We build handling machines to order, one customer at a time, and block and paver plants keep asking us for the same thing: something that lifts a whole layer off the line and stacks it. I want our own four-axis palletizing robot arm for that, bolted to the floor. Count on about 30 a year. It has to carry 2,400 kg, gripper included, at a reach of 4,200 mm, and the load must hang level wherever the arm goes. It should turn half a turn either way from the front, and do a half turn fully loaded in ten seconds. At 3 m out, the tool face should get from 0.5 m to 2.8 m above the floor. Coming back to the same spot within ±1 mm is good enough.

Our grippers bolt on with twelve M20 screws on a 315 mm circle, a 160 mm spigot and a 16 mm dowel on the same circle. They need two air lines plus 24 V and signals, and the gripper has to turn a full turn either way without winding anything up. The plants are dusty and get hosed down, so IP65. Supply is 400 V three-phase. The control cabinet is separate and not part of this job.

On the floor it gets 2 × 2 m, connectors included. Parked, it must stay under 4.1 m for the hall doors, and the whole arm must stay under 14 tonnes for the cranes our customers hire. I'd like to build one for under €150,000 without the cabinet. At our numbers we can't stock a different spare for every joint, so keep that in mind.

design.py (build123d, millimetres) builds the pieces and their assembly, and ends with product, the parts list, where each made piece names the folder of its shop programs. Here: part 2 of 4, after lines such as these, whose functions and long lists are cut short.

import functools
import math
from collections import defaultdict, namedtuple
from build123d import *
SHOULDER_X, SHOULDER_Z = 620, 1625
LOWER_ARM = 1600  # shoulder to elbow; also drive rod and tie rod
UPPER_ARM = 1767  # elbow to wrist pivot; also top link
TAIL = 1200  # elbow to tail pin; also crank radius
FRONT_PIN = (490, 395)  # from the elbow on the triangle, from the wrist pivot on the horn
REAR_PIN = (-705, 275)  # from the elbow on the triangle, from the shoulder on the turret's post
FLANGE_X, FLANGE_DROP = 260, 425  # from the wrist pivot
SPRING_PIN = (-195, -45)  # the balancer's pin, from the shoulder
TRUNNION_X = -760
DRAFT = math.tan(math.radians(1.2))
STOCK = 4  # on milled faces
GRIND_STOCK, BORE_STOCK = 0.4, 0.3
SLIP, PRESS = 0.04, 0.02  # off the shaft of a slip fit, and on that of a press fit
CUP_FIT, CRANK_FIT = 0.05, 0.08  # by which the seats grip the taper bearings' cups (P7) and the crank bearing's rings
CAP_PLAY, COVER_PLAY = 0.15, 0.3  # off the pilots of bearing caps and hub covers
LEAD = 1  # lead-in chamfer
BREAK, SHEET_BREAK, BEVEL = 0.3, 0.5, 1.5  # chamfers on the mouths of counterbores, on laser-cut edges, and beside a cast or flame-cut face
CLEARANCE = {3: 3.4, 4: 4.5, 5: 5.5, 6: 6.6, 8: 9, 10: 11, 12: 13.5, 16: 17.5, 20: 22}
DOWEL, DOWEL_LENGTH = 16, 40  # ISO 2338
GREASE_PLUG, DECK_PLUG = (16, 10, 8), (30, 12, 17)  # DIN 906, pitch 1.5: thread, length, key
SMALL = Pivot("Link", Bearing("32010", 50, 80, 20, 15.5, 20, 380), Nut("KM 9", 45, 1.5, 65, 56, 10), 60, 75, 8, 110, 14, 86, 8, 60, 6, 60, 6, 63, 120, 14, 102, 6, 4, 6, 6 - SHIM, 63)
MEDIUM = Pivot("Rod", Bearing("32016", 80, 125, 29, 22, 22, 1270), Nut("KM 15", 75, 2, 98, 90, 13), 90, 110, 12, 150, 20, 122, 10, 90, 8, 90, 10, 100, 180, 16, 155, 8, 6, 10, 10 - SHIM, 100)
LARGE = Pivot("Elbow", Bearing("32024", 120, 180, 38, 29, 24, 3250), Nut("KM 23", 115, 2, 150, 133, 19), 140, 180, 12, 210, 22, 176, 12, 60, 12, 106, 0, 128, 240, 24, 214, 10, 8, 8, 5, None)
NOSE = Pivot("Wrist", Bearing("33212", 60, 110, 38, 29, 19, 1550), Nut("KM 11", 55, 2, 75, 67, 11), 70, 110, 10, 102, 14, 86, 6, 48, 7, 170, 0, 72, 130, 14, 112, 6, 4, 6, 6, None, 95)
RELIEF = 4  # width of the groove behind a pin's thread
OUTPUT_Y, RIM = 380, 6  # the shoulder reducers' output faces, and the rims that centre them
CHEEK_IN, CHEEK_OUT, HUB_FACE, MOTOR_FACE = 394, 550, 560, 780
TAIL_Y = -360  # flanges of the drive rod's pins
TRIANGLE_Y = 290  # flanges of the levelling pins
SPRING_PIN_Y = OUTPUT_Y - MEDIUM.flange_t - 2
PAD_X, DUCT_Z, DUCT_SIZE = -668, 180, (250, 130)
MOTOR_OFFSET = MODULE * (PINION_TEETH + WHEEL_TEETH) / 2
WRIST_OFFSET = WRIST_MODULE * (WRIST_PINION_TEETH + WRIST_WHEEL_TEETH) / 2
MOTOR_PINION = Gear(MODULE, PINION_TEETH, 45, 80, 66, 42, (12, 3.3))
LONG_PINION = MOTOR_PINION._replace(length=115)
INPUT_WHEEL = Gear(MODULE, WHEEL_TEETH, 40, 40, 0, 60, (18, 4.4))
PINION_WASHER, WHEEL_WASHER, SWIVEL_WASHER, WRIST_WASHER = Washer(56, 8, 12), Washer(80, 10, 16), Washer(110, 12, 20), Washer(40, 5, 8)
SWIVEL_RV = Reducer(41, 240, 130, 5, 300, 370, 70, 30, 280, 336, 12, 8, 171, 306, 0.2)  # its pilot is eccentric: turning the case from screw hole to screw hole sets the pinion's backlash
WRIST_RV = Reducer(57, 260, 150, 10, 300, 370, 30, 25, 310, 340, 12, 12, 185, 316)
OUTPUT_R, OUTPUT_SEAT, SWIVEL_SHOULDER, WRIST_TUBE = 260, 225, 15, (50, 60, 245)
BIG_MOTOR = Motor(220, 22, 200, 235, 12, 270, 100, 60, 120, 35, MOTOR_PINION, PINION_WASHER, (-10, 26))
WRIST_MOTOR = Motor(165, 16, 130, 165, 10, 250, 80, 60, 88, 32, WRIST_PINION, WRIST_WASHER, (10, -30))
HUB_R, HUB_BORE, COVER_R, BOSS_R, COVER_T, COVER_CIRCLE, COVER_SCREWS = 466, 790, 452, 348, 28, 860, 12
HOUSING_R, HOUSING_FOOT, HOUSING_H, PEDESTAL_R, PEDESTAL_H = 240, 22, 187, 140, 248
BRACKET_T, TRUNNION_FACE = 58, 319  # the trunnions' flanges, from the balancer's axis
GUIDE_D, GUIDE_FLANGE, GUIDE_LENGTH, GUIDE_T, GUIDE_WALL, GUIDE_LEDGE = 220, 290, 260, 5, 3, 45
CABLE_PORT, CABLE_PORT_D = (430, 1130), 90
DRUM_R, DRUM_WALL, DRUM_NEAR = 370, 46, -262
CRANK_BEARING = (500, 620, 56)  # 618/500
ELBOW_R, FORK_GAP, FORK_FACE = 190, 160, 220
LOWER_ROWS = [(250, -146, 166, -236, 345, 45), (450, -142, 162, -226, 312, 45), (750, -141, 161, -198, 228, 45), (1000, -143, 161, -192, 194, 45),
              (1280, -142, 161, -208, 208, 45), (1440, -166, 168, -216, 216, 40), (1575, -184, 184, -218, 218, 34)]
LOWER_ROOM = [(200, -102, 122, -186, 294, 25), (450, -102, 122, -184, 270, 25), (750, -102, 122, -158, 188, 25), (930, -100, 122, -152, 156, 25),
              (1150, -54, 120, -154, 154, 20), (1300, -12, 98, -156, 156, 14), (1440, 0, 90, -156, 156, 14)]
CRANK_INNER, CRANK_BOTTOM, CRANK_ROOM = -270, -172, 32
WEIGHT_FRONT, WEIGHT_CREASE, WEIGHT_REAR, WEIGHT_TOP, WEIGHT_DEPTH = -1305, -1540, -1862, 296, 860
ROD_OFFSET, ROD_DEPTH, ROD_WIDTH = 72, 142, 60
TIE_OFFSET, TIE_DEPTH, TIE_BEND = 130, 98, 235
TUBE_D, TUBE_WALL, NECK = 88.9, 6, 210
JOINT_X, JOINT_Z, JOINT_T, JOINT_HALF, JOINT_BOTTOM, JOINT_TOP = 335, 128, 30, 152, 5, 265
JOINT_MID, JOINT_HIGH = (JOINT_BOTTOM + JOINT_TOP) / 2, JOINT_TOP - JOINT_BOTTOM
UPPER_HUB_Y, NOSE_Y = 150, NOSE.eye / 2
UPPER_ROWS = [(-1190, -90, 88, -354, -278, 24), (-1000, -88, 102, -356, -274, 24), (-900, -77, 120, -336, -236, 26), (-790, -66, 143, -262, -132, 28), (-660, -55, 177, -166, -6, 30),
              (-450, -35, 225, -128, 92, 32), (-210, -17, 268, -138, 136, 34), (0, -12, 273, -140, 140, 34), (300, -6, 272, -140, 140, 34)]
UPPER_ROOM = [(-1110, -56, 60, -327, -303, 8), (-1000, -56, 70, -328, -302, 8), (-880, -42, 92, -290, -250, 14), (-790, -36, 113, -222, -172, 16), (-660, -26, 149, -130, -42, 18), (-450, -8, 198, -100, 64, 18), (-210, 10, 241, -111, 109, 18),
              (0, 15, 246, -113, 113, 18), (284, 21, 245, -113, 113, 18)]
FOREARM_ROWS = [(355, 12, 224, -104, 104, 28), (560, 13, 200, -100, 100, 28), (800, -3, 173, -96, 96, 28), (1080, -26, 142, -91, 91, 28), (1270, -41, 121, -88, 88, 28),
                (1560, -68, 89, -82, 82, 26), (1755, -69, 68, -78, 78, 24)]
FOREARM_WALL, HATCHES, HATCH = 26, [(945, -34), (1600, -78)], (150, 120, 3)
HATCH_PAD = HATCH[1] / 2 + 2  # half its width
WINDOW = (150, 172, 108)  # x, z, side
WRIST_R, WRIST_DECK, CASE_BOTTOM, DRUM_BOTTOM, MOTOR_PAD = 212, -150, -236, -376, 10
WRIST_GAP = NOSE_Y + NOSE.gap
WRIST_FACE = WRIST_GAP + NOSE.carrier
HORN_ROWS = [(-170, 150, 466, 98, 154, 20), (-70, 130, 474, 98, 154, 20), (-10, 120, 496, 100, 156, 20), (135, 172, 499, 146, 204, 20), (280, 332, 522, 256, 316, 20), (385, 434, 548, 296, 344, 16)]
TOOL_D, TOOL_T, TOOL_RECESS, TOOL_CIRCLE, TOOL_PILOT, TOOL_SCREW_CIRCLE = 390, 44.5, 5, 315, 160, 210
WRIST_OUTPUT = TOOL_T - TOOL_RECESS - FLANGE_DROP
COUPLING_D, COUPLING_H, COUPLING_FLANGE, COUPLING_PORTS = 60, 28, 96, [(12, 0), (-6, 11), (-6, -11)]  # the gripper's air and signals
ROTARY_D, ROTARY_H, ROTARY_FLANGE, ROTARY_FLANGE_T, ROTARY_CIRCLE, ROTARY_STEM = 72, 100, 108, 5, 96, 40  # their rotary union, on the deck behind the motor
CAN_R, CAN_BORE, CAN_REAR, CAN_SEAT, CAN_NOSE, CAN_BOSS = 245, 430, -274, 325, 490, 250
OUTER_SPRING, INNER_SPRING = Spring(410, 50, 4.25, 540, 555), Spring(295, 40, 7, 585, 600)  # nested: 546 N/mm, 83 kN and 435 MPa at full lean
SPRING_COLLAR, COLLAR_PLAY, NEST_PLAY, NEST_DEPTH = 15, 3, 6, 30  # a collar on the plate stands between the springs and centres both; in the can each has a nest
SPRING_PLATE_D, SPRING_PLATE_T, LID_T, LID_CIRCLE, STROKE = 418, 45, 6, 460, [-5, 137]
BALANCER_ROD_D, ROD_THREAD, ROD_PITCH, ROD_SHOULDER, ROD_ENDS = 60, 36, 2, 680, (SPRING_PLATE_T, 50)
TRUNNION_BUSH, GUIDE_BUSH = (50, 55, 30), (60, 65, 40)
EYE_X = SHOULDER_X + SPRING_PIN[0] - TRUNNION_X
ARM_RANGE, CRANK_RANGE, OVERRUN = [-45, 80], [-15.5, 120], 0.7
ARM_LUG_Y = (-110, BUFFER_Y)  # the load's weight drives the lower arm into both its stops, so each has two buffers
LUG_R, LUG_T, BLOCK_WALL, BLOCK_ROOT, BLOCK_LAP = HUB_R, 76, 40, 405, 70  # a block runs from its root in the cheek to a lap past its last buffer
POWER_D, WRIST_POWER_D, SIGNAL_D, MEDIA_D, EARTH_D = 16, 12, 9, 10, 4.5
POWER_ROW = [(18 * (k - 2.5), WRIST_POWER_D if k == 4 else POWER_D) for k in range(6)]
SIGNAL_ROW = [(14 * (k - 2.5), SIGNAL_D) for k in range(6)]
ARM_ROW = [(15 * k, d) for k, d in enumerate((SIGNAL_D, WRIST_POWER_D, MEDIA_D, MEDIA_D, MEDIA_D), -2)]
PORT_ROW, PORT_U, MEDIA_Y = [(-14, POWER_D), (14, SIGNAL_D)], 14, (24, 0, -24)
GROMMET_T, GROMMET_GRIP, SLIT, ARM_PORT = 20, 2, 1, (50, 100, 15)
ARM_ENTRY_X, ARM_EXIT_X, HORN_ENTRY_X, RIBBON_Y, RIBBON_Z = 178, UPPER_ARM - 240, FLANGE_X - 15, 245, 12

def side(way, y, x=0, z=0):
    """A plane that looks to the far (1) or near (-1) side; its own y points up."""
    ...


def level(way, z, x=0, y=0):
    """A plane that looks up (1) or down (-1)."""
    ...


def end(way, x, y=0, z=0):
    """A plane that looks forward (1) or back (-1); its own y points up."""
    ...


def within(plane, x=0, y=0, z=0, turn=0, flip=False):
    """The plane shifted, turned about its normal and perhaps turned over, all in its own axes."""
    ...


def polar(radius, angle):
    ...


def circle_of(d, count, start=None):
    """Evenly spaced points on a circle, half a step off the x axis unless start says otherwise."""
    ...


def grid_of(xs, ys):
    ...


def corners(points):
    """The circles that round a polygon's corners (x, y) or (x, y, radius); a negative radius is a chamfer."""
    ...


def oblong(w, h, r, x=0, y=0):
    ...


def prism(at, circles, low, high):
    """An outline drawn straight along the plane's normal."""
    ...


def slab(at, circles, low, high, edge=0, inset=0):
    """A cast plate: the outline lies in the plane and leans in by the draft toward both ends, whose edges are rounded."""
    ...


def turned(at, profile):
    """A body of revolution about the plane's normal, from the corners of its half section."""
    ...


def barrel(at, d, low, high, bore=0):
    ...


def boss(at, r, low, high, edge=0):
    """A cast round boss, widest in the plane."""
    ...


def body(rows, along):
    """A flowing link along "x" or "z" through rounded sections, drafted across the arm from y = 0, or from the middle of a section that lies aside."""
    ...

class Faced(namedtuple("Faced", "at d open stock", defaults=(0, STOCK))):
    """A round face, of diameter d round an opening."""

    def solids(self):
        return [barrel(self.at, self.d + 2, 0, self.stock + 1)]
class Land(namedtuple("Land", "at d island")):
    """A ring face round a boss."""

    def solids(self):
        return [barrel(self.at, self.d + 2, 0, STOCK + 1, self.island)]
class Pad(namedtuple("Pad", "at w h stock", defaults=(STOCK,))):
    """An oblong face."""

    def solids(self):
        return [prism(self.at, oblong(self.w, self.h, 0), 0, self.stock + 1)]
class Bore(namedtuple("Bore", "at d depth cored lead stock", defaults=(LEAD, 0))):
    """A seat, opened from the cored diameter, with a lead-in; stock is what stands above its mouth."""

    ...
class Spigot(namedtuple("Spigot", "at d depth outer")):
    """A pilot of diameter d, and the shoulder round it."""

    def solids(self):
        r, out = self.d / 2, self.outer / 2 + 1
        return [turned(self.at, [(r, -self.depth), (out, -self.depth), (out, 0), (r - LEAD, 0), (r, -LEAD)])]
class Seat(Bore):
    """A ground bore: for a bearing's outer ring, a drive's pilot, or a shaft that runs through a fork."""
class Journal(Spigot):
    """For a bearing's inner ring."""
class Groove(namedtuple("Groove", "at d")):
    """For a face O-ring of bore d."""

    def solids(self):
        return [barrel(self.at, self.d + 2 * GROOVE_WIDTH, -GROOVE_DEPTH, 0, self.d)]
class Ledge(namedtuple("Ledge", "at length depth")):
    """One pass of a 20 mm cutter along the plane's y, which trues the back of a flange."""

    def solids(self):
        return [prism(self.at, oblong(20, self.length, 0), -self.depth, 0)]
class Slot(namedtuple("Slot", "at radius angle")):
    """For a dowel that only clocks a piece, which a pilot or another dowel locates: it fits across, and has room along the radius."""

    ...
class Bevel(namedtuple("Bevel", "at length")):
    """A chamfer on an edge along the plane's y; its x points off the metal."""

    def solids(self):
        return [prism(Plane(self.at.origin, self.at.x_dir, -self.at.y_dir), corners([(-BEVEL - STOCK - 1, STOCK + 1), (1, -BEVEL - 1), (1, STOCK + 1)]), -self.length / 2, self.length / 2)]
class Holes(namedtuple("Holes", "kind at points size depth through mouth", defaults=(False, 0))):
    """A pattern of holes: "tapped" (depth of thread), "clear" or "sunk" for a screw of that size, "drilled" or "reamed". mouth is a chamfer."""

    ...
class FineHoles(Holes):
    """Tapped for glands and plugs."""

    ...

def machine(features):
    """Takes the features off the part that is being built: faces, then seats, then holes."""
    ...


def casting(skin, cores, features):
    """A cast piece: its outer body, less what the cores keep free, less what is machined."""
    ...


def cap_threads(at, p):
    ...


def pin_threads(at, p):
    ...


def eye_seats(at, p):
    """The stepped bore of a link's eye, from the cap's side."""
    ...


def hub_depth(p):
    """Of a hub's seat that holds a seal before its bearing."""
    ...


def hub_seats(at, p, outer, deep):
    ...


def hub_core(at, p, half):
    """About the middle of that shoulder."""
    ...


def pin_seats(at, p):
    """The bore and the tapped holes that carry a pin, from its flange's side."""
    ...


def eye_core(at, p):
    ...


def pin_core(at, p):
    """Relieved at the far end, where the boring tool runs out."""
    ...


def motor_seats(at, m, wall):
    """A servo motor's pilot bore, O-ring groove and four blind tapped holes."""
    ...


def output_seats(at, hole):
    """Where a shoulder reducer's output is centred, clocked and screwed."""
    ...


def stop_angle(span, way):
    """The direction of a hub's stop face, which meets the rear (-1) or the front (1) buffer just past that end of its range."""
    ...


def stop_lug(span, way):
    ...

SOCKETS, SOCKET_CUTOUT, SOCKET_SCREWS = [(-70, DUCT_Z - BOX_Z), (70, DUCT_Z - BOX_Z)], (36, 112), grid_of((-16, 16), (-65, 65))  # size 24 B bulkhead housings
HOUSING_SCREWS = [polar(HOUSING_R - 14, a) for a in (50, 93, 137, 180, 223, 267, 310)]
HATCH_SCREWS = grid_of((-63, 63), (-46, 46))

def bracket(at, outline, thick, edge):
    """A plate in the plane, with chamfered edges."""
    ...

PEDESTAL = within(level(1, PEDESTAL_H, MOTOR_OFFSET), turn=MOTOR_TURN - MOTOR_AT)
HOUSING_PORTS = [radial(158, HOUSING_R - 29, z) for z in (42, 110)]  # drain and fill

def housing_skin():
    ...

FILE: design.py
def housing_cores():
    r = SWIVEL_RV.flange / 2 - STOCK
    return [turned(Plane.XY, [(0, -50), (r, -50), (r, HOUSING_H - 40, -14), (45, HOUSING_H - 15), (0, HOUSING_H - 15)]),
            turned(PEDESTAL, [(0, 60 - PEDESTAL_H), (110, 60 - PEDESTAL_H, -14), (110, -50), (96, -42), (96, 50), (0, 50)])]


HOUSING_CUTS = [Faced(level(-1, 0), 2 * (MOTOR_OFFSET + PEDESTAL_R + 4), 360), Seat(level(-1, 0), SWIVEL_RV.flange, SWIVEL_RV.flange_t + 2, 362), Groove(level(-1, 0), 390),
                Faced(PEDESTAL, 2 * PEDESTAL_R, 190), *motor_seats(PEDESTAL, BIG_MOTOR, 50), Holes("clear", level(-1, 0), [(x, -y) for x, y in HOUSING_SCREWS], 12, HOUSING_FOOT),
                *[FineHoles("tapped", at, [(0, 0)], GREASE_PLUG[0], 32, True) for at in HOUSING_PORTS]]


def make_swivel_housing():
    return casting(housing_skin(), housing_cores(), HOUSING_CUTS)


COVER_H, COVER_WALL, COVER_PILOT = MOTOR_FACE - HUB_FACE, 40, 5
COVER_MOTORS = [level(1, COVER_H, x) for x in (-MOTOR_OFFSET, MOTOR_OFFSET)]
FILL_PORT, DRAIN_PORT = (0, 270), (0, -285)


@functools.cache
def cover_skin():
    with BuildPart() as cover:
        add(turned(Plane.XY, [(0, -COVER_PILOT - STOCK), (HUB_BORE / 2 + STOCK, -COVER_PILOT - STOCK), (HUB_BORE / 2 + STOCK + 1, -STOCK), (COVER_R, -STOCK), (COVER_R - 1, COVER_T + STOCK), (BOSS_R + 52, COVER_T + STOCK),
                              (BOSS_R + 46, COVER_T - 3), (BOSS_R + 2, COVER_T - 3, -10), (BOSS_R - 2, COVER_H + STOCK, 26), (0, COVER_H + STOCK)]))
    return cover.part


def cover_cores():
    r = BOSS_R - 24
    return [turned(Plane.XY, [(0, -50), (384, -50), (384, 0, -2), (r + 2, 0, -10), (r - 2, COVER_H - COVER_WALL, -14), (0, COVER_H - COVER_WALL)]),
            *[barrel(at, BIG_MOTOR.pilot - 2 * STOCK, -COVER_WALL - 10, 40) for at in COVER_MOTORS]]


COVER_CUTS = [Faced(level(-1, -COVER_PILOT), HUB_BORE + 12, 760), Spigot(level(-1, -COVER_PILOT), HUB_BORE - COVER_PLAY, COVER_PILOT, 2 * COVER_R), Groove(level(-1, 0), 810),
              Faced(level(1, COVER_H), 2 * BOSS_R), Land(level(1, COVER_T), 2 * COVER_R, 2 * BOSS_R + 90), *[cut for at in COVER_MOTORS for cut in motor_seats(at, BIG_MOTOR, COVER_WALL)],
              Holes("clear", level(1, COVER_T), circle_of(COVER_CIRCLE, COVER_SCREWS), 16, COVER_T), Holes("tapped", level(1, COVER_H), [FILL_PORT], 6, COVER_WALL, True), FineHoles("tapped", level(1, COVER_H), [DRAIN_PORT], GREASE_PLUG[0], COVER_WALL, True)]


def make_hub_cover():
    return casting(cover_skin(), cover_cores(), COVER_CUTS)


# ======== Lower arm, about the shoulder ========

SPRING_ANGLE = math.degrees(math.atan2(SPRING_PIN[1], -SPRING_PIN[0]))
ARM_OUTPUT = within(side(1, OUTPUT_Y), turn=SPRING_ANGLE)
ARM_BEARING, ARM_SPRING_PIN = side(-1, DRUM_NEAR), side(1, SPRING_PIN_Y, *SPRING_PIN)
FORK = {way: side(way, way * FORK_FACE, 0, LOWER_ARM) for way in (-1, 1)}


@functools.cache
def lower_arm_skin():
    across, proud = side(1, 0), FORK_FACE + LARGE.flange_t
    with BuildPart() as arm:
        add(body(LOWER_ROWS, "z"))
        add(boss(across, DRUM_R + 4, DRUM_NEAR - STOCK, OUTPUT_Y + RIM + STOCK, 6))
        add([slab(side(-1, y), stop_lug(ARM_RANGE, way), -LUG_T / 2, LUG_T / 2, 4) for y in ARM_LUG_Y for way in (-1, 1)])
        add(turned(side(1, 0, 0, LOWER_ARM), [(0, -proud), (ELBOW_R - 18, -proud, 14), (ELBOW_R - 1, -FORK_FACE + 2, 14), (ELBOW_R + 3, 0), (ELBOW_R - 2, FORK_FACE + STOCK, 12), (0, FORK_FACE + STOCK)]))
    return arm.part


@functools.cache
def lower_arm_cores():
    across, r, shoulder = side(1, 0), DRUM_R - DRUM_WALL, DRUM_NEAR + CRANK_BEARING[2]
    with BuildPart() as room:
        add(turned(across, [(0, DRUM_NEAR - 50), (CRANK_BEARING[1] / 2 - STOCK, DRUM_NEAR - 50), (CRANK_BEARING[1] / 2 - STOCK, shoulder - STOCK), (292, shoulder - STOCK), (292, shoulder + 14), (r, shoulder + 26, -14),
                            (r, OUTPUT_Y - 56, -14), (0, OUTPUT_Y - 56)]))
        add(boss(ARM_SPRING_PIN, MEDIUM.radius + 4, -MEDIUM.carrier, 0, 6), mode=Mode.SUBTRACT)
        add(body(LOWER_ROOM, "z"))
        lip = [(60, LOWER_ARM - 200, 10), (60, 1240, 10), (102, 1240, 10), (102, 1341, 12)]  # the front wall ends in a round nose, over which the harness slides
        add(prism(side(-1, 0), corners([(-175, 930, 10), (-20, LOWER_ARM - 200, 30), *lip, (180, 1150, 10), (270, 1150, 10), (270, LOWER_ARM + 250, 10), (-270, LOWER_ARM + 250, 10), (-270, 930, 10)]), -FORK_GAP, FORK_GAP))
        add(prism(side(-1, 0), corners([(-20, -20, 20), (*polar(440, 140), 20), (*polar(470, 195), 20), (*polar(480, 255), 20), (*polar(440, 318), 20)]), MEDIUM.carrier + 2 - SPRING_PIN_Y, -ARM_LUG_Y[0] - LUG_T / 2 - 2))  # window for the balancer's rod and the harness
        add([barrel(ARM_OUTPUT, 160, -70, 50), pin_core(ARM_SPRING_PIN, MEDIUM), barrel(FORK[1], LARGE.seat - 2 * STOCK, -2 * FORK_FACE - 70, 50)])
    return [room.part]


LOWER_ARM_CUTS = [*output_seats(ARM_OUTPUT, 160),
                  Bore(ARM_SPRING_PIN.offset(OUTPUT_Y - SPRING_PIN_Y), MEDIUM.flange + 2, OUTPUT_Y - SPRING_PIN_Y, MEDIUM.seat - 2 * STOCK), *pin_seats(ARM_SPRING_PIN, MEDIUM),
                  Faced(ARM_BEARING, 2 * DRUM_R, 610), Seat(ARM_BEARING, CRANK_BEARING[1] - CRANK_FIT, CRANK_BEARING[2], 584),
                  Bore(FORK[-1].offset(LARGE.flange_t), LARGE.flange + 2, LARGE.flange_t, LARGE.seat - 2 * STOCK), pin_threads(FORK[-1], LARGE), Faced(FORK[1], 2 * ELBOW_R, 130),
                  *[Seat(at, LARGE.seat, FORK_FACE - FORK_GAP + 1, LARGE.seat - 2 * STOCK) for at in FORK.values()]]


def make_lower_arm():
    return casting(lower_arm_skin(), lower_arm_cores(), LOWER_ARM_CUTS)


# ======== Crank and counterweight, about the shoulder ========

CRANK_PARTING = -OUTPUT_Y + 44
CRANK_OUTPUT, CRANK_PIN = side(-1, -OUTPUT_Y), side(-1, TAIL_Y, -TAIL)
CRANK_SPIGOT = side(1, DRUM_NEAR + CRANK_BEARING[2] - 1)
WEIGHT_SEAT = side(-1, -OUTPUT_Y, (WEIGHT_FRONT + WEIGHT_REAR) / 2, 10)
CRANK_WEB, CELL_PITCH = 56, 96
WEIGHT_SCREWS, WEIGHT_DOWELS = grid_of([CELL_PITCH * k for k in (-1.5, -0.5, 0.5)], (-105, 105)), [(-1.5 * CELL_PITCH, 0), (0.5 * CELL_PITCH, 0)]
ACCESS = side(-1, -OUTPUT_Y, TRUNNION_X - SHOULDER_X, SPRING_PIN[1])  # lets a driver reach the near trunnion


@functools.cache
def crank_skin():
    parting, outer, inner = side(-1, CRANK_PARTING), OUTPUT_Y + CRANK_PARTING, CRANK_PARTING - CRANK_INNER
    stop = stop_angle(CRANK_RANGE, -1)
    root = [(-440, CRANK_BOTTOM, 100), (*polar(LUG_R, stop), 16), *[(*polar(255, a), 16) for a in (stop, 195, 158)], (*polar(DRUM_R - 12, 158), 16), (-420, 12, 85)]  # flared into the hub
    outline = corners([(-1850, CRANK_BOTTOM, 30), *root, (-1140, 200, 300), (-1850, 200, 30)])
    r, top, floor = CRANK_BEARING[0] / 2, CRANK_PARTING - CRANK_SPIGOT.origin.Y - STOCK, outer - CRANK_WEB
    with BuildPart() as crank:
        add([slab(parting, outline, inner, outer - 2, 12), slab(parting, stop_lug(CRANK_RANGE, 1), inner, inner + LUG_T, 12)])
        for rear, front in ((-1816, -1470), (-1446, -1300)):  # pockets behind the pin
            add(slab(parting.offset(inner - 1), corners([(rear, -138, 26), (front, -138, 26), (front, 166, 26), (rear, 166, 26)]), 0, floor - inner + 1, 10), mode=Mode.SUBTRACT)
        add(slab(parting, oblong(520, 345, 24, WEIGHT_SEAT.origin.X, 13), floor + 10, outer + STOCK))
        add(turned(parting, [(0, top), (r + STOCK, top), (r + STOCK + 2, inner - 8 - STOCK), (r + 18, inner - 8 - STOCK), (r + 22, -4, -6), (DRUM_R - 38, -4, -6), (DRUM_R - 36, inner - 2, -4), (DRUM_R - 2, inner - 2, -6), (DRUM_R, 0),
                             (DRUM_R - 2, outer + RIM + STOCK, -6), (0, outer + RIM + STOCK)]))
        add(turned(parting, [(0, top - 1), (r - 30, top - 1), (r - 34, 0, -10), (0, 0)]), mode=Mode.SUBTRACT)
    return crank.part


def crank_cores():
    """From the pin to the hub the arm is a closed box; its core stands in two windows of the inner wall"""
    middle = side(-1, (CRANK_INNER - OUTPUT_Y + 2) / 2)
    room = corners([(-1266, -136, 20), (-400, -136, 80), (*polar(410, 225), 20), *[(*polar(255, a), 12) for a in (225, 195, 164)], (*polar(335, 164), 12), (-396, -36, 110), (-1140, 164, 260), (-1266, 164, 20)])
    with BuildPart() as box:
        add(slab(middle, room, -CRANK_ROOM / 2, CRANK_ROOM / 2, 8))
        add([barrel(middle, 568, -50, 50), barrel(within(middle, -TAIL), 2 * MEDIUM.radius - 28, -50, 50)], mode=Mode.SUBTRACT)
        add([barrel(within(middle, *spot), d, -100, 0) for spot, d in (((-1000, 0), 90), (polar(350, 213), 60))])
    return [box.part, barrel(CRANK_OUTPUT, 260, -100, 50), pin_core(CRANK_PIN, MEDIUM), barrel(ACCESS, 116, -140, 40)]


CRANK_CUTS = [*output_seats(CRANK_OUTPUT, 260), Pad(WEIGHT_SEAT, 540, 370), Bore(CRANK_PIN.offset(MEDIUM.flange_t - 2), MEDIUM.flange + 2, MEDIUM.flange_t - 2, MEDIUM.seat - 2 * STOCK), *pin_seats(CRANK_PIN, MEDIUM),
              Faced(CRANK_SPIGOT, CRANK_BEARING[0] + 12, 430), Journal(CRANK_SPIGOT, CRANK_BEARING[0] + CRANK_FIT, CRANK_BEARING[2] - 1, CRANK_BEARING[0] + 44),
              Holes("clear", WEIGHT_SEAT, WEIGHT_SCREWS, 20, CRANK_WEB), Holes("reamed", WEIGHT_SEAT, WEIGHT_DOWELS[1:], DOWEL, DOWEL_LENGTH / 2), Slot(WEIGHT_SEAT, -WEIGHT_DOWELS[0][0], 180)]


def make_crank():
    return casting(crank_skin(), crank_cores(), CRANK_CUTS)


WEIGHT_FACE = within(WEIGHT_SEAT, turn=180, flip=True)
LIFTING_RECESSES = [side(1, -OUTPUT_Y - WEIGHT_DEPTH, -1700, z) for z in (20, 182)]


@functools.cache
def weight_skin():
    seat, out = -OUTPUT_Y + GRIND_STOCK, -OUTPUT_Y - WEIGHT_DEPTH
    profile = corners([(WEIGHT_REAR, CRANK_BOTTOM, 24), (WEIGHT_FRONT, CRANK_BOTTOM, 24), (WEIGHT_FRONT, 200, 24), (-1355, 200, 30), (-1505, WEIGHT_TOP, 40), (WEIGHT_REAR + 12, WEIGHT_TOP, 30), (WEIGHT_REAR - 4, 90, 600)])
    plan = corners([(WEIGHT_REAR - 30, seat + 20), (WEIGHT_REAR - 30, out + 70), (WEIGHT_CREASE, out, 40), (WEIGHT_FRONT + 6, out + 260), (WEIGHT_FRONT + 6, seat + 20)])
    with BuildPart() as weight:
        add(slab(side(-1, seat), profile, 0, WEIGHT_DEPTH + 10, inset=-4))
        add(prism(level(1, 0), plan, -300, 400), mode=Mode.INTERSECT)
        add([slab(at, oblong(180, 76, 36), -10, 95, 25) for at in LIFTING_RECESSES], mode=Mode.SUBTRACT)
    return weight.part


def weight_cores():
    """Cells that keep the iron's sections within the foundry's limit."""
    low = CRANK_BOTTOM + 40 - WEIGHT_FACE.origin.Z
    with BuildPart() as cells:
        for k, (high, short) in enumerate(((172, 180), (232, 84), (244, 46), (244, 62), (244, 82)), -2):
            add(prism(WEIGHT_FACE, oblong(25, high - low, 6, k * CELL_PITCH, (high + low) / 2), short - WEIGHT_DEPTH, 50))
        add([prism(at, oblong(220, 116, 30), -10, 115) for at in LIFTING_RECESSES], mode=Mode.SUBTRACT)
    return [cells.part]


WEIGHT_CUTS = [Pad(within(WEIGHT_FACE, y=50), 580, 490, GRIND_STOCK), Holes("tapped", WEIGHT_FACE, [(-x, y) for x, y in WEIGHT_SCREWS], 20, 46), Holes("reamed", WEIGHT_FACE, [(-x, y) for x, y in WEIGHT_DOWELS], DOWEL, DOWEL_LENGTH / 2)]


def make_counterweight():
    return casting(weight_skin(), weight_cores(), WEIGHT_CUTS)


# ======== Drive rod, tie rod and top link, each about its first pin ========

ROD_EYES = [side(1, MEDIUM.eye / 2, 0, z) for z in (0, LOWER_ARM)]


def eye_boss(at, p):
    return boss(at.offset(-p.eye / 2), p.radius, -p.eye / 2, p.eye / 2 + STOCK, 6)


@functools.cache
def drive_rod_skin():
    half = [(20, 2, 150), (130, 34, 148), (280, ROD_OFFSET, ROD_DEPTH), (500, ROD_OFFSET, ROD_DEPTH)]
    rows = [(z, -back - deep / 2, -back + deep / 2, -ROD_WIDTH / 2, ROD_WIDTH / 2, 24) for z, back, deep in half + [(LOWER_ARM - z, back, deep) for z, back, deep in half[::-1]]]
    with BuildPart() as rod:
        add(body(rows, "z"))
        add([eye_boss(at, MEDIUM) for at in ROD_EYES])
        add(prism(level(1, LOWER_ARM / 2 - 30, -ROD_OFFSET), oblong(ROD_DEPTH + 4, ROD_WIDTH + 5, 27), -5, 5))  # bead at mid-length
    return rod.part


def drive_rod_cores():
    return [eye_core(at, MEDIUM) for at in ROD_EYES]


DRIVE_ROD_CUTS = [cut for at in ROD_EYES for cut in (Faced(at, 2 * MEDIUM.radius, 90), *eye_seats(at, MEDIUM))]


def make_drive_rod():
    return casting(drive_rod_skin(), drive_rod_cores(), DRIVE_ROD_CUTS)


TIE_EYES = [side(-1, -SMALL.eye / 2), side(1, SMALL.eye / 2, 0, LOWER_ARM)]
TIE_OUTLINE = [(0, 0, SMALL.radius), (TIE_DEPTH / 2 - TIE_OFFSET + 120, TIE_BEND + 40, -120), (TIE_DEPTH / 2 - TIE_OFFSET + 120, LOWER_ARM - TIE_BEND - 40, -120), (0, LOWER_ARM, SMALL.radius),
               (150 - TIE_DEPTH / 2 - TIE_OFFSET, LOWER_ARM - TIE_BEND - 20, 150), (150 - TIE_DEPTH / 2 - TIE_OFFSET, TIE_BEND + 20, 150)]
TIE_ROD_CUTS = [cut for at in TIE_EYES for cut in eye_seats(at, SMALL)]


def make_tie_rod():
    with BuildPart() as rod:
        add(bracket(side(-1, 0), TIE_OUTLINE, SMALL.eye, BEVEL))
        add([eye_core(at, SMALL) for at in TIE_EYES], mode=Mode.SUBTRACT)
        machine(TIE_ROD_CUTS)
    return rod.part


LINK_EYE, LINK_SPIGOT = side(1, SMALL.eye / 2), end(1, NECK + 25)


@functools.cache
def link_eye_skin():
    sections = [(25, 27, 57), (80, 28, 56), (130, 36, 50), (175, 43, 45.5), (NECK + STOCK, TUBE_D / 2, TUBE_D / 2 + 0.1)]
    with BuildPart() as eye:
        for x, wide, high in sections:
            with BuildSketch(end(1, x)):
                Ellipse(high, wide, rotation=90)
        loft()
        add([eye_boss(LINK_EYE, SMALL), barrel(LINK_SPIGOT, TUBE_D - 5, -30, STOCK)])
    return eye.part


def link_eye_cores():
    return [eye_core(LINK_EYE, SMALL)]


LINK_EYE_CUTS = [Faced(LINK_EYE, 2 * SMALL.radius, 60), *eye_seats(LINK_EYE, SMALL), Faced(LINK_SPIGOT, TUBE_D), Spigot(LINK_SPIGOT, TUBE_D - 2 * TUBE_WALL - 0.5, 25, TUBE_D + 4)]


def make_link_eye():
    return casting(link_eye_skin(), link_eye_cores(), LINK_EYE_CUTS)


def make_link_tube():
    with BuildPart() as tube:
        with BuildSketch(end(1, NECK)):
            Circle(TUBE_D / 2)
            Circle(TUBE_D / 2 - TUBE_WALL, mode=Mode.SUBTRACT)
        extrude(amount=UPPER_ARM - 2 * NECK)
    return tube.part


# ======== Upper arm, forearm and triangle, about the elbow ========

TAIL_PIN = side(-1, TAIL_Y, -TAIL)
ELBOW_SEATS = [side(way, way * UPPER_HUB_Y) for way in (-1, 1)]
ARM_ENTRY = level(-1, -5, ARM_ENTRY_X)
JOINT, JOINT_DOWELS = end(1, JOINT_X, z=JOINT_Z), [(-128, -18), (128, -18)]
JOINT_SCREWS = grid_of((-128, 128), (-92, -55, 18, 55, 92)) + grid_of((-75, -25, 25, 75), (113,))  # down both sides, and across the top


@functools.cache
def upper_arm_skin():
    with BuildPart() as arm:
        add(body(UPPER_ROWS, "x"))
        add(boss(TAIL_PIN.offset(-MEDIUM.carrier / 2), MEDIUM.radius, -MEDIUM.carrier / 2, MEDIUM.carrier / 2 + STOCK, 6))
        add(boss(side(1, 0), LARGE.radius + 4, -UPPER_HUB_Y - STOCK, UPPER_HUB_Y + STOCK, 6))
        add(slab(side(-1, 0), corners([(226, -14, 14), (300, -14, 14), (JOINT_X + STOCK + 1.5, 4, 14), (JOINT_X + STOCK + 1.5, JOINT_TOP + 3, 14), (285, 278, 14), (226, 278, 14)]), -JOINT_HALF, JOINT_HALF, 8))
    return arm.part


@functools.cache
def upper_arm_cores():
    with BuildPart() as room:
        add(body(UPPER_ROOM, "x"))
        add(barrel(side(1, 0), 2 * LARGE.radius - 14, -200, 200), mode=Mode.SUBTRACT)
        add(prism(JOINT, oblong(150, 150, 25), -70, 50))
        add(prism(side(-1, 0, *WINDOW[:2]), oblong(WINDOW[2], WINDOW[2] - 4, 16), -190, 190))
        add(prism(ARM_ENTRY, oblong(*ARM_PORT), -50, 50))  # the harness comes in here
        add(barrel(side(1, -10, -700, 55), 70, -110, 70))
    return [room.part, hub_core(side(1, 0), LARGE, UPPER_HUB_Y - hub_depth(LARGE)), pin_core(TAIL_PIN, MEDIUM)]


UPPER_ARM_CUTS = [*[cut for at in ELBOW_SEATS for cut in hub_seats(at, LARGE, 2 * LARGE.radius + 8, hub_depth(LARGE))],
                  Faced(TAIL_PIN, 2 * MEDIUM.radius, 80), *pin_seats(TAIL_PIN, MEDIUM), Pad(JOINT, 320, 300, STOCK + 2), Holes("tapped", JOINT, JOINT_SCREWS, 16, 34), Holes("reamed", JOINT, JOINT_DOWELS, DOWEL, DOWEL_LENGTH / 2)]


def make_upper_arm():
    return casting(upper_arm_skin(), upper_arm_cores(), UPPER_ARM_CUTS)


NOSE_SEATS = [side(way, way * NOSE_Y, UPPER_ARM) for way in (-1, 1)]
ARM_EXIT = within(side(1, NOSE_Y - 3, ARM_EXIT_X, RIBBON_Z), turn=-90)
FOREARM_JOINT = end(-1, JOINT_X, z=JOINT_Z)
HATCH_SEATS = [level(-1, z, x) for x, z in HATCHES]


@functools.cache
def forearm_skin():
    with BuildPart() as arm:
        add(body(FOREARM_ROWS, "x"))
        add(boss(side(1, 0, UPPER_ARM), NOSE.radius + 2, -NOSE_Y - STOCK, NOSE_Y + STOCK, 5))
        add(slab(side(-1, 0), oblong(JOINT_T + 2 * STOCK + 3, JOINT_HIGH, 12, JOINT_X + JOINT_T / 2, JOINT_MID), -JOINT_HALF, JOINT_HALF + STOCK, 3))
        for x, z in HATCHES:
            add(slab(side(-1, 0), oblong(HATCH[0] + 6, 46, 12, x, z - STOCK + 22), -HATCH_PAD, HATCH_PAD, 4))
    return arm.part

@functools.cache
def forearm_cores():
    w = FOREARM_WALL
    rows = [(x, z0 + w, z1 - w, y0 + w, y1 - w, 14) for x, z0, z1, y0, y1, _ in FOREARM_ROWS[:-1]]
    with BuildPart() as room:
        add(body([(JOINT_X - 60, *rows[0][1:]), *rows[1:], (UPPER_ARM - 80, -43, 50, -53, 53, 14)], "x"))
        add([prism(at, oblong(100, 70, 25), -60, 50) for at in HATCH_SEATS])
        add(prism(ARM_EXIT, oblong(*ARM_PORT), -50, 50))  # the harness leaves here
    return [room.part, hub_core(side(1, 0, UPPER_ARM), NOSE, NOSE_Y - hub_depth(NOSE))]


FOREARM_CUTS = [*[cut for at in NOSE_SEATS for cut in hub_seats(at, NOSE, 2 * NOSE.radius + 4, hub_depth(NOSE))],
                Pad(side(-1, -JOINT_HALF, JOINT_X + JOINT_T / 2, JOINT_MID), 60, JOINT_HIGH + 14), *[Ledge(side(way, way * JOINT_HALF, JOINT_X + JOINT_T + 10, JOINT_MID), JOINT_HIGH + 34, 47) for way in (-1, 1)],
                Ledge(level(1, JOINT_TOP, JOINT_X + JOINT_T + 10), 2 * JOINT_HALF - 40, 38), Pad(FOREARM_JOINT, 330, JOINT_HIGH + 28, STOCK + 2), *[Pad(at, HATCH[0] + 10, HATCH[1] + 10, STOCK + 1) for at in HATCH_SEATS],
                Holes("clear", FOREARM_JOINT, JOINT_SCREWS, 16, JOINT_T), Holes("reamed", FOREARM_JOINT, JOINT_DOWELS[:1], DOWEL, JOINT_T, True), Slot(within(FOREARM_JOINT, y=JOINT_DOWELS[1][1]), JOINT_DOWELS[1][0], 0),
                *[Holes("tapped", at, HATCH_SCREWS, 6, 12) for at in HATCH_SEATS],
                *[Bevel(Plane((x, way * JOINT_HALF, JOINT_MID), (out, 0, 0), (0, way, 0)), JOINT_HIGH + 14) for way in (-1, 1) for x, out in ((JOINT_X, -1), (JOINT_X + JOINT_T, 1))],
                *[Bevel(Plane((JOINT_X + JOINT_T / 2, -JOINT_HALF, JOINT_MID + up * (JOINT_HIGH / 2 - JOINT_HALF * DRAFT)), (0, 0, up), (0, -1, 0)), JOINT_T + 10) for up in (-1, 1)],
                *[Bevel(within(at, y=way * HATCH_PAD, turn=90 * way), HATCH[0] + 10) for at in HATCH_SEATS for way in (-1, 1)]]


def make_forearm():
    return casting(forearm_skin(), forearm_cores(), FOREARM_CUTS)


def make_hatch():
    with BuildPart() as hatch:
        with BuildSketch():
            RectangleRounded(*HATCH[:2], 10)
            with Locations(*HATCH_SCREWS):
                Circle(CLEARANCE[6] / 2, mode=Mode.SUBTRACT)
        extrude(amount=HATCH[2])
    return hatch.part


TRIANGLE_HUB, TRIANGLE_BACK = side(1, FORK_FACE + LARGE.gap + LARGE.eye), side(-1, FORK_FACE + LARGE.gap)
TRIANGLE_PINS = [side(-1, TRIANGLE_Y, *pin) for pin in (FRONT_PIN, REAR_PIN)]
TRIANGLE_PARTING, TRIANGLE_DEPTH = TRIANGLE_Y + 22, LARGE.sunk + LARGE.bearing.width


@functools.cache
def triangle_skin():
    parting = side(-1, TRIANGLE_PARTING)
    outline = [(0, 0, LARGE.radius - 8), (483, 160, -150), (*FRONT_PIN, SMALL.radius - 6), (345, 556, -150), (-628, 437, -120), (*REAR_PIN, SMALL.radius - 8), (-330, -60, -150)]
    with BuildPart() as triangle:
        add(slab(parting, outline, -22, 18, 9))
        add(slab(parting.offset(-23), corners([(-470, 250, 20), (-130, 110, 20), (-20, 160, 60), (110, 130, 20), (330, 345, 20)]), 0, 16, 6), mode=Mode.SUBTRACT)
        for pin in (FRONT_PIN, REAR_PIN):
            add(boss(side(-1, TRIANGLE_PARTING, *pin), SMALL.radius, TRIANGLE_PARTING - TRIANGLE_Y - SMALL.carrier, TRIANGLE_PARTING - TRIANGLE_Y + STOCK, STOCK + BEVEL))
        add(boss(parting, LARGE.radius, TRIANGLE_PARTING - TRIANGLE_HUB.origin.Y - STOCK, TRIANGLE_PARTING - FORK_FACE - LARGE.gap + STOCK, 5))
    return triangle.part


def triangle_cores():
    half = (LARGE.eye - TRIANGLE_DEPTH - hub_depth(LARGE)) / 2
    return [hub_core(TRIANGLE_HUB.offset(-TRIANGLE_DEPTH - half), LARGE, half), *[pin_core(at, SMALL) for at in TRIANGLE_PINS]]


TRIANGLE_CUTS = [*hub_seats(TRIANGLE_HUB, LARGE, 2 * LARGE.radius, TRIANGLE_DEPTH), cap_threads(TRIANGLE_HUB, LARGE), *hub_seats(TRIANGLE_BACK, LARGE, 2 * LARGE.radius, hub_depth(LARGE)),
                 *[cut for at in TRIANGLE_PINS for cut in (Faced(at, 2 * SMALL.radius, 50), *pin_seats(at, SMALL))]]


def make_triangle():
    return casting(triangle_skin(), triangle_cores(), TRIANGLE_CUTS)


# ======== Wrist, about its pivot ========

WRIST_BOTTOM, WRIST_TOP = level(-1, DRUM_BOTTOM, FLANGE_X), level(1, WRIST_DECK, FLANGE_X)
WRIST_SEAT = level(-1, WRIST_OUTPUT + WRIST_RV.flange_z + WRIST_RV.flange_t, FLANGE_X)
WRIST_MOTOR_SEAT = within(WRIST_TOP, y=-WRIST_OFFSET, z=MOTOR_PAD, turn=180)
WRIST_FORK = {way: side(way, way * WRIST_FACE) for way in (-1, 1)}
HORN_PIN, HORN_BACK = side(-1, TRIANGLE_Y, *FRONT_PIN), side(1, TRIANGLE_Y + SMALL.carrier, *FRONT_PIN)
HORN_ENTRY = within(side(1, WRIST_FACE + 5, HORN_ENTRY_X, RIBBON_Z), turn=90)
WRIST_PORTS = [end(1, FLANGE_X + WRIST_R + 3, z=z) for z in (-272, -192)]  # drain and fill
DECK_T, TUBE_SEAL = 16, (WRIST_TUBE[1], 80, 8)
ROTARY_SCREWS = circle_of(ROTARY_CIRCLE, 4)


@functools.cache
def wrist_skin():
    r, cheek = WRIST_R, (WRIST_FACE - 6 - WRIST_GAP) / 2
    case = [(r - 70, r - 70, 70), (70 - r, r - 70, 70), (70 - r, 110 - r, 70), (-45, -WRIST_OFFSET - 35, 62), (45, -WRIST_OFFSET - 35, 62), (r - 70, 110 - r, 70)]
    with BuildPart() as wrist:
        add(slab(level(1, CASE_BOTTOM + 20, FLANGE_X), case, -20, WRIST_DECK - CASE_BOTTOM - 23, 10, inset=-2))
        add(boss(level(1, CASE_BOTTOM + 20, FLANGE_X), r, DRUM_BOTTOM - CASE_BOTTOM - 20 - STOCK, 0, STOCK + BEVEL))
        add([slab(WRIST_MOTOR_SEAT.offset(-12 - MOTOR_PAD), oblong(152, 152, 14), 0, 12 + MOTOR_PAD + STOCK), boss(WRIST_TOP.offset(-12), 56, 0, 12 + STOCK, STOCK + BEVEL)])
        for way, reach in ((-1, (136, 92, 22)), (1, (215, 90, 50))):
            add(slab(side(-1, way * (WRIST_GAP + cheek)), [(0, 0, 73), (-42, -62, 22), (66, -216, 20), (reach[0], -205, 24), reach, (35, 202, -125)], -cheek, cheek, 9))
            add(boss(WRIST_FORK[way].offset(-20), 66, 0, 20 + STOCK, STOCK + BEVEL))
        add(body(HORN_ROWS, "z"))
        add(boss(HORN_PIN.offset(-SMALL.carrier / 2), SMALL.radius, -SMALL.carrier / 2 - STOCK, SMALL.carrier / 2 + STOCK, STOCK + BEVEL))
    return wrist.part


@functools.cache
def wrist_cores():
    seat, roof, r = WRIST_SEAT.origin.Z, WRIST_DECK - DECK_T, WRIST_RV.rear / 2
    with BuildPart() as room:
        add(turned(level(1, 0, FLANGE_X), [(0, DRUM_BOTTOM - 50), (184, DRUM_BOTTOM - 50), (184, seat - STOCK), (r - STOCK, seat - STOCK), (r - STOCK, seat + 30), (r + 6, seat + 42), (r + 8, CASE_BOTTOM), (r + 20, CASE_BOTTOM + 20), (r + 20, roof, -6), (0, roof)]))
        add([barrel(WRIST_MOTOR_SEAT, WRIST_MOTOR.pilot - 2 * STOCK, CASE_BOTTOM - WRIST_DECK - MOTOR_PAD + 12, 40), barrel(WRIST_TOP, 66, -30, 40), prism(level(1, 0, FLANGE_X, 90), oblong(340, 130, 30), CASE_BOTTOM + 32, roof - 4)])
    return [room.part, barrel(WRIST_FORK[1], NOSE.seat - 2 * STOCK, -2 * WRIST_FACE - 40, 40), pin_core(HORN_PIN, SMALL), barrel(side(1, 150, 200, 80), 50, 0, 80), prism(HORN_ENTRY, oblong(*ARM_PORT), -70, 60)]


WRIST_CUTS = [Faced(WRIST_BOTTOM, 2 * WRIST_R, 360), Bore(WRIST_BOTTOM, WRIST_RV.flange + 6, WRIST_SEAT.origin.Z - DRUM_BOTTOM, 302), Seat(WRIST_SEAT, WRIST_RV.rear, 36, 302), Groove(WRIST_SEAT, WRIST_RV.o_ring),
              Holes("tapped", WRIST_SEAT, circle_of(WRIST_RV.circle, WRIST_RV.screws), 12, 28), Pad(WRIST_MOTOR_SEAT, 154, 154), *motor_seats(WRIST_MOTOR_SEAT, WRIST_MOTOR, DECK_T + MOTOR_PAD),
              Faced(WRIST_TOP, 114, 60), Bore(WRIST_TOP, TUBE_SEAL[1], TUBE_SEAL[2] + 1, 66), *[cut for at in WRIST_FORK.values() for cut in (Faced(at, 134, 60), Seat(at, NOSE.seat, NOSE.carrier + 1, NOSE.seat - 2 * STOCK, LEAD * (at.z_dir.Y < 0)))],
              Bore(WRIST_FORK[1], NOSE.pilot, NOSE.sunk + 1, NOSE.seat), cap_threads(WRIST_FORK[1], NOSE), pin_threads(WRIST_FORK[-1], NOSE),
              *[FineHoles("tapped", at, [(0, 0)], GREASE_PLUG[0], 56, True) for at in WRIST_PORTS], Holes("tapped", WRIST_TOP, ROTARY_SCREWS, 5, 8.5)]
HORN_CUTS = [Bore(HORN_PIN, 2 * SMALL.radius + 4, 0, 50, 0, 30), *pin_seats(HORN_PIN, SMALL), Faced(HORN_BACK, 2 * SMALL.radius, 60)]


def make_wrist_housing():
    return casting(wrist_skin(), wrist_cores(), WRIST_CUTS + HORN_CUTS)


TOOL_FACE, TOOL_BACK = level(-1, 0), level(1, TOOL_T)
TOOL_DOWEL, TOOL_ROUGH_BORE = [(TOOL_SCREW_CIRCLE / 2, 0)], 55
COUPLING_SEAT, COUPLING_SCREWS = TOOL_FACE.offset(-10), circle_of(COUPLING_FLANGE - 16, 3, 0)
TOOL_CUTS = [Bore(TOOL_FACE, TOOL_PILOT, 10, TOOL_ROUGH_BORE), Bore(COUPLING_SEAT, COUPLING_D, TOOL_T - TOOL_RECESS - 9, TOOL_ROUGH_BORE), Holes("tapped", COUPLING_SEAT, COUPLING_SCREWS, 5, 12),
             Holes("sunk", TOOL_FACE, circle_of(TOOL_SCREW_CIRCLE, 12), 16, TOOL_T - TOOL_RECESS - 1.5, mouth=BREAK), Holes("tapped", TOOL_FACE, circle_of(TOOL_CIRCLE, 12), 20, TOOL_T, True, LEAD),
             Holes("reamed", TOOL_FACE, [(TOOL_CIRCLE / 2, 0)], DOWEL, 20, mouth=LEAD), Bore(TOOL_BACK, WRIST_RV.output, TOOL_RECESS, TOOL_ROUGH_BORE), Slot(TOOL_BACK.offset(-TOOL_RECESS), TOOL_SCREW_CIRCLE / 2, 0)]


def make_tool_flange():
    with BuildPart() as flange:
        add(barrel(Plane.XY, TOOL_D, 0, TOOL_T, TOOL_ROUGH_BORE))
        chamfer(flange.edges().filter_by(GeomType.CIRCLE).sort_by(SortBy.RADIUS)[-2:], LEAD)
        machine(TOOL_CUTS)
    return flange.part


# ======== Balancer, about its trunnions ========

CAN_AXIS, CAN_MOUTH, CAN_TIP = end(1, 0), end(-1, CAN_REAR), end(1, CAN_NOSE)
CAN_TRUNNIONS = [side(way, way * CAN_BOSS) for way in (-1, 1)]


@functools.cache
def can_skin():
    with BuildPart() as can:
        add(turned(CAN_AXIS, [(0, CAN_REAR - STOCK), (CAN_R, CAN_REAR - STOCK), (CAN_R, CAN_SEAT + 22, 35), (66, CAN_NOSE - 45, 20), (62, CAN_NOSE + STOCK, 4), (0, CAN_NOSE + STOCK)]))
        add([boss(at.offset(-22), 62, 0, 22 + STOCK, 3) for at in CAN_TRUNNIONS])
    return can.part


def can_cores():
    r, neck, floor = CAN_BORE / 2, GUIDE_BUSH[0] / 2 + 1, CAN_SEAT + INNER_SPRING.fitted - OUTER_SPRING.fitted
    wide, nest = ((s.outer + NEST_PLAY) / 2 for s in (OUTER_SPRING, INNER_SPRING))
    return [turned(CAN_AXIS, [(0, CAN_REAR - 90), (r, CAN_REAR - 90), (r, CAN_SEAT - 2 * NEST_DEPTH), (wide, CAN_SEAT - NEST_DEPTH), (wide, CAN_SEAT, -2), (nest, CAN_SEAT, -4), (nest, floor, -2), (100, floor, -6),
                              (neck + 10, CAN_NOSE - 70), (neck, CAN_NOSE - 55), (neck, CAN_NOSE + 60), (0, CAN_NOSE + 60)])]


CAN_CUTS = [Faced(CAN_MOUTH, 2 * CAN_R, CAN_BORE), Holes("tapped", CAN_MOUTH, circle_of(LID_CIRCLE, 8), 8, 18), Faced(CAN_TIP, 126, 60), Bore(CAN_TIP, GUIDE_BUSH[1], GUIDE_BUSH[2], GUIDE_BUSH[0] + 2),
            *[cut for at in CAN_TRUNNIONS for cut in (Faced(at, 126), Bore(at, TRUNNION_BUSH[1], 40, 0))]]


def make_balancer_can():
    return casting(can_skin(), can_cores(), CAN_CUTS)


def lid_blank():
    with BuildSketch() as blank:
        Circle(CAN_R)
        with Locations(*circle_of(LID_CIRCLE, 8)):
            Circle(CLEARANCE[8] / 2, mode=Mode.SUBTRACT)
        with Locations((0, -190)):
            Circle(4, mode=Mode.SUBTRACT)  # breather
    return blank.face()


def make_balancer_lid():
    with BuildPart() as lid:
        extrude(lid_blank(), amount=LID_T)
        chamfer([face.outer_wire().edge() for face in lid.faces().filter_by(Plane.XY)], SHEET_BREAK)
    return lid.part


SPRING_PLATE_HOLES = [Holes("tapped", level(1, SPRING_PLATE_T), [(0, 0)], ROD_THREAD, SPRING_PLATE_T, True), Holes("drilled", level(1, SPRING_PLATE_T), circle_of(200, 2, 0), 20, SPRING_PLATE_T)]  # two for a pin spanner
COLLAR_TOP = level(-1, -SPRING_COLLAR)
SPRING_SEATS = [Bore(COLLAR_TOP, INNER_SPRING.outer + COLLAR_PLAY, SPRING_COLLAR, 0), Spigot(COLLAR_TOP, OUTER_SPRING.outer - 2 * OUTER_SPRING.wire - COLLAR_PLAY, SPRING_COLLAR, SPRING_PLATE_D)]


def make_spring_plate():
    with BuildPart() as plate:
        with BuildSketch(level(1, -SPRING_COLLAR)):
            Circle(SPRING_PLATE_D / 2)
        extrude(amount=SPRING_COLLAR + SPRING_PLATE_T)
        machine(SPRING_SEATS + SPRING_PLATE_HOLES)
    return plate.part


def coil_spring(s):
    with BuildPart() as spring:
        add(barrel(Plane.XY, s.outer, 0, s.fitted, s.outer - 2 * s.wire))
    return spring.part


def make_outer_spring():
    return coil_spring(OUTER_SPRING)


def make_inner_spring():
    return coil_spring(INNER_SPRING)


ROD_LENGTH = ROD_SHOULDER - CAN_SEAT + OUTER_SPRING.fitted
ROD_EYE, EYE_SOCKET = side(-1, -MEDIUM.eye / 2), end(-1, ROD_SHOULDER - EYE_X)


def rod_end(z, way, stud):
    """From the tip inward: thread, relief, shoulder."""
    r, t, root = (BALANCER_ROD_D - SLIP) / 2, ROD_THREAD / 2, ROD_THREAD / 2 - 1.5
    return [(0, z + way * stud), (t - 2, z + way * stud), (t, z + way * (stud - 2)), (t, z + way * RELIEF), (root, z + way * RELIEF), (root, z), (r - LEAD, z), (r, z - way * LEAD)]


ROD_STUDS = [(0, -1, ROD_ENDS[0]), (ROD_LENGTH, 1, ROD_ENDS[1])]


def make_balancer_rod():
    with BuildPart() as rod:
        add(turned(Plane.XY, rod_end(*ROD_STUDS[0]) + rod_end(*ROD_STUDS[1])[::-1]))
    return rod.part


@functools.cache
def rod_eye_skin():
    long = EYE_X - ROD_SHOULDER
    with BuildPart() as eye:
        add(boss(side(-1, 0), MEDIUM.radius, -MEDIUM.eye / 2, MEDIUM.eye / 2 + STOCK, 6))
        add(turned(EYE_SOCKET, [(0, 60 - long), (40, 60 - long), (31, 190 - long, 200), (31, -110, 60), (36, -80, 60), (36, STOCK, 3), (0, STOCK)]))
    return eye.part


def rod_eye_cores():
    return [eye_core(ROD_EYE, MEDIUM)]


ROD_EYE_CUTS = [Faced(ROD_EYE, 2 * MEDIUM.radius, 90), *eye_seats(ROD_EYE, MEDIUM), Faced(EYE_SOCKET, 76), Holes("tapped", EYE_SOCKET, [(0, 0)], ROD_THREAD, ROD_ENDS[1] + 4)]


def make_rod_eye():
    return casting(rod_eye_skin(), rod_eye_cores(), ROD_EYE_CUTS)


# ======== Pins, sleeves, caps and washers. A pin's flange bears on z = 0 and its shank points down ========

Pin = namedtuple("Pin", "pivot shoulder nut_z fit", defaults=(0,))


def standard_pin(p):
    shoulder = p.carrier + p.gap + p.lip + p.seal_width
    return Pin(p, shoulder, shoulder + 2 * p.bearing.width)


ELBOW_CONE, NOSE_CONE = UPPER_HUB_Y - hub_depth(LARGE) + LARGE.bearing.width, NOSE_Y - hub_depth(NOSE) + NOSE.bearing.width
LINK_PIN, ROD_PIN = standard_pin(SMALL), standard_pin(MEDIUM)
ELBOW_SHAFT = Pin(LARGE, FORK_FACE - ELBOW_CONE, FORK_FACE + TRIANGLE_HUB.origin.Y - LARGE.sunk, PRESS)
WRIST_SHAFT = Pin(NOSE, WRIST_FACE - NOSE_CONE, 2 * WRIST_FACE - NOSE.sunk, PRESS)
ELBOW_SLEEVE = TRIANGLE_BACK.origin.Y + hub_depth(LARGE) - LARGE.bearing.width - ELBOW_CONE
WRIST_SLEEVE = WRIST_SHAFT.nut_z - WRIST_FACE - NOSE_CONE
TRUNNION_SHOULDER = TRUNNION_FACE - CAN_BOSS - 0.5


def flange_outline(d, t):
    return [(0, t), (d / 2 - 2, t), (d / 2, t - 2), (d / 2, 0)]


def pin_outline(pin):
    """Flange, seat (on which the seal runs), journal, relief and thread."""
    p = pin.pivot
    seat, journal, thread, root = (p.seat - SLIP) / 2, (p.bearing.bore + pin.fit) / 2, p.nut.thread / 2, p.nut.thread / 2 - 0.75 * p.nut.pitch
    relief, tip = 1 + RELIEF - pin.nut_z, -pin.nut_z - p.nut.height - 2
    return [*flange_outline(p.flange, p.flange_t), (seat, 0), (seat, LEAD - pin.shoulder), (seat - LEAD / 2, -pin.shoulder), (journal, -pin.shoulder), (journal, relief + LEAD), (journal - LEAD, relief),
            (root, relief), (root, relief - RELIEF), (thread, relief - RELIEF), (thread, tip + 1.5), (thread - 1.5, tip), (0, tip)]


def pin_holes(pin):
    p = pin.pivot
    return [Holes("sunk", level(1, p.flange_t), circle_of(p.pin_circle, p.screws), p.pin_screw, p.flange_t, mouth=BREAK)]


def flanged_pin(pin):
    with BuildPart() as part:
        add(turned(Plane.XY, pin_outline(pin)))
        machine(pin_holes(pin))
    return part.part


def make_link_pin():
    return flanged_pin(LINK_PIN)


def make_rod_pin():
    return flanged_pin(ROD_PIN)


def make_elbow_shaft():
    return flanged_pin(ELBOW_SHAFT)


def make_wrist_shaft():
    return flanged_pin(WRIST_SHAFT)


def trunnion_outline():
    seat, journal, tip = (SMALL.seat - SLIP) / 2, (TRUNNION_BUSH[0] - SLIP) / 2, -TRUNNION_SHOULDER - TRUNNION_BUSH[2] - 2
    return [*flange_outline(SMALL.flange, SMALL.flange_t), (seat, 0), (seat, LEAD - TRUNNION_SHOULDER), (seat - LEAD, -TRUNNION_SHOULDER), (journal, -TRUNNION_SHOULDER), (journal, tip + LEAD), (journal - LEAD, tip), (0, tip)]


def make_trunnion_pin():
    with BuildPart() as pin:
        add(turned(Plane.XY, trunnion_outline()))
        machine(pin_holes(LINK_PIN))
    return pin.part


def sleeve(p, length):
    with BuildPart() as part:
        add(barrel(Plane.XY, p.seat - SLIP, 0, length, p.bearing.bore + PRESS + SLIP))
        chamfer(part.edges().filter_by(GeomType.CIRCLE).sort_by(SortBy.RADIUS)[-2:], LEAD / 2)
    return part.part


def make_elbow_sleeve():
    return sleeve(LARGE, ELBOW_SLEEVE)


def make_wrist_sleeve():
    return sleeve(NOSE, WRIST_SLEEVE)


def cap_recess(p):
    """Its radius, and the height of its roof."""
    return p.nut.outer / 2 + 1.5, p.nut.height + 5 - p.sunk


def cap_outline(p):
    r, low = ((p.pilot or p.bearing.outer) - CUP_FIT - CAP_PLAY) / 2, -p.spigot
    return [*flange_outline(p.cap, p.cap_t), (r, 0), (r, low + LEAD / 2), (r - LEAD / 2, low)]


def cap_holes(p):
    return [Holes("sunk", level(1, p.cap_t), circle_of(p.cap_circle, p.screws), p.cap_screw, p.cap_t, mouth=BREAK)]


def bearing_cap(p):
    r, roof = cap_recess(p)
    with BuildPart() as cap:
        add(turned(Plane.XY, [*cap_outline(p), (r, -p.spigot), (r, roof), (0, roof)]))
        machine(cap_holes(p))
    return cap.part


def make_link_cap():
    return bearing_cap(SMALL)


def make_rod_cap():
    return bearing_cap(MEDIUM)


def make_elbow_cap():
    return bearing_cap(LARGE)


def make_wrist_cap():
    return bearing_cap(NOSE)


def end_washer(w):
    with BuildPart() as washer:
        add(barrel(Plane.XY, w.d, 0, w.t, CLEARANCE[w.screw]))
        chamfer(washer.edges().group_by(Axis.Z)[-1].sort_by(SortBy.RADIUS)[-1], LEAD)
    return washer.part


def make_pinion_washer():
    return end_washer(PINION_WASHER)


def make_wheel_washer():
    return end_washer(WHEEL_WASHER)


def make_swivel_washer():
    return end_washer(SWIVEL_WASHER)


def make_wrist_washer():
    return end_washer(WRIST_WASHER)


# ======== Grommets, a little larger than their openings ========

HARNESS_ROWS = {SOCKETS[0][0]: POWER_ROW, SOCKETS[1][0]: SIGNAL_ROW, **{-y: [(0, MEDIA_D)] for y in MEDIA_Y}}


def grommet(opening, rows, grip=GROMMET_GRIP):
    """Each row of cables is laid in through a slit, which the opening squeezes shut."""
    with BuildPart() as part:
        with BuildSketch():
            if isinstance(opening, tuple):
                RectangleRounded(opening[0] + 2 * grip, opening[1] + 2 * grip, opening[2] + grip)
            else:
                Circle(opening / 2 + grip)
            for x, row in rows.items():
                for y, d in row:
                    with Locations((x, y)):
                        Circle(d / 2, mode=Mode.SUBTRACT)
                        Rectangle(SLIT, GUIDE_D, align=(Align.CENTER, Align.MIN), mode=Mode.SUBTRACT)
        extrude(amount=GROMMET_T)
    return part.part


def make_duct_grommet():
    return grommet((*DUCT_SIZE, 30), HARNESS_ROWS)


def make_riser_grommet():
    return grommet(GUIDE_D - 2 * GUIDE_WALL, HARNESS_ROWS, GROMMET_GRIP / 2)


def make_cheek_grommet():
    return grommet(CABLE_PORT_D, {-PORT_U: PORT_ROW, PORT_U: PORT_ROW})


def make_arm_grommet():
    return grommet(ARM_PORT, {0: ARM_ROW})


# ======== Gears: 20 degree involute teeth, one of them on +x ========

def toothed(module, teeth, thinner, addendum=1.0, dedendum=1.25):
    """Involute flanks above the root fillet that a hob's rounded tip leaves."""
    pitch, pressure, nose = module * teeth / 2, math.radians(20), 0.2 * module
    base, tip, sunk = pitch * math.cos(pressure), pitch + addendum * module, dedendum * module - nose
    involute = lambda a: math.tan(a) - a
    half = lambda r: (math.pi * module / 2 - thinner) / (2 * pitch) + involute(pressure) - involute(math.acos(base / r))
    aside, fillet_points = math.pi * module / 4 - thinner / 2 + sunk * math.tan(pressure) + nose / math.cos(pressure), []
    for a in map(math.radians, (0, 25, 45, 58, 65, 70)):
        x, y = sunk * math.tan(a) + nose * math.sin(a), pitch - sunk - nose * math.cos(a)
        fillet_points.append((math.hypot(x, y), (aside + sunk * math.tan(a)) / pitch - math.atan2(x, y)))
    (root, foot), (low, _), step, edges = fillet_points[0], fillet_points[-1], math.tau / teeth, []
    flank = [fillet_points[-1], *((r, half(r)) for r in (low + (tip - low) * (k / 4) ** 1.5 for k in range(1, 5)))]
    for k in range(teeth):
        spot = lambda r, a: Vector(polar(r, math.degrees(k * step + a)))
        edges += [Edge.make_spline([spot(r, way * a) for r, a in curve]) for way in (-1, 1) for curve in (fillet_points, flank)]
        edges += [Edge.make_three_point_arc(*[spot(tip, way * half(tip)) for way in (-1, 0, 1)]), Edge.make_three_point_arc(*[spot(root, a) for a in (foot, step / 2, step - foot)])]
    return Face(Wire(edges))


def spur_gear(g):
    with BuildPart() as gear:
        extrude(toothed(g.module, g.teeth, g.backlash * g.module), amount=g.width, dir=(0, 0, 1))
        if g.hub:
            add(barrel(Plane.XY, g.hub, g.width, g.length))
        machine([Bore(level(1, g.length), g.bore, g.length, 0, LEAD / 2)])
        with PolarLocations(g.bore / 2 + g.key[1], g.ways):
            Box(g.bore / 2, g.key[0], g.length, align=(Align.MAX, Align.CENTER, Align.MIN), mode=Mode.SUBTRACT)  # DIN 6885 keyway, or splines
    return gear.part


def make_motor_pinion():
    return spur_gear(MOTOR_PINION)


def make_long_pinion():
    return spur_gear(LONG_PINION)


def make_input_wheel():
    return spur_gear(INPUT_WHEEL)
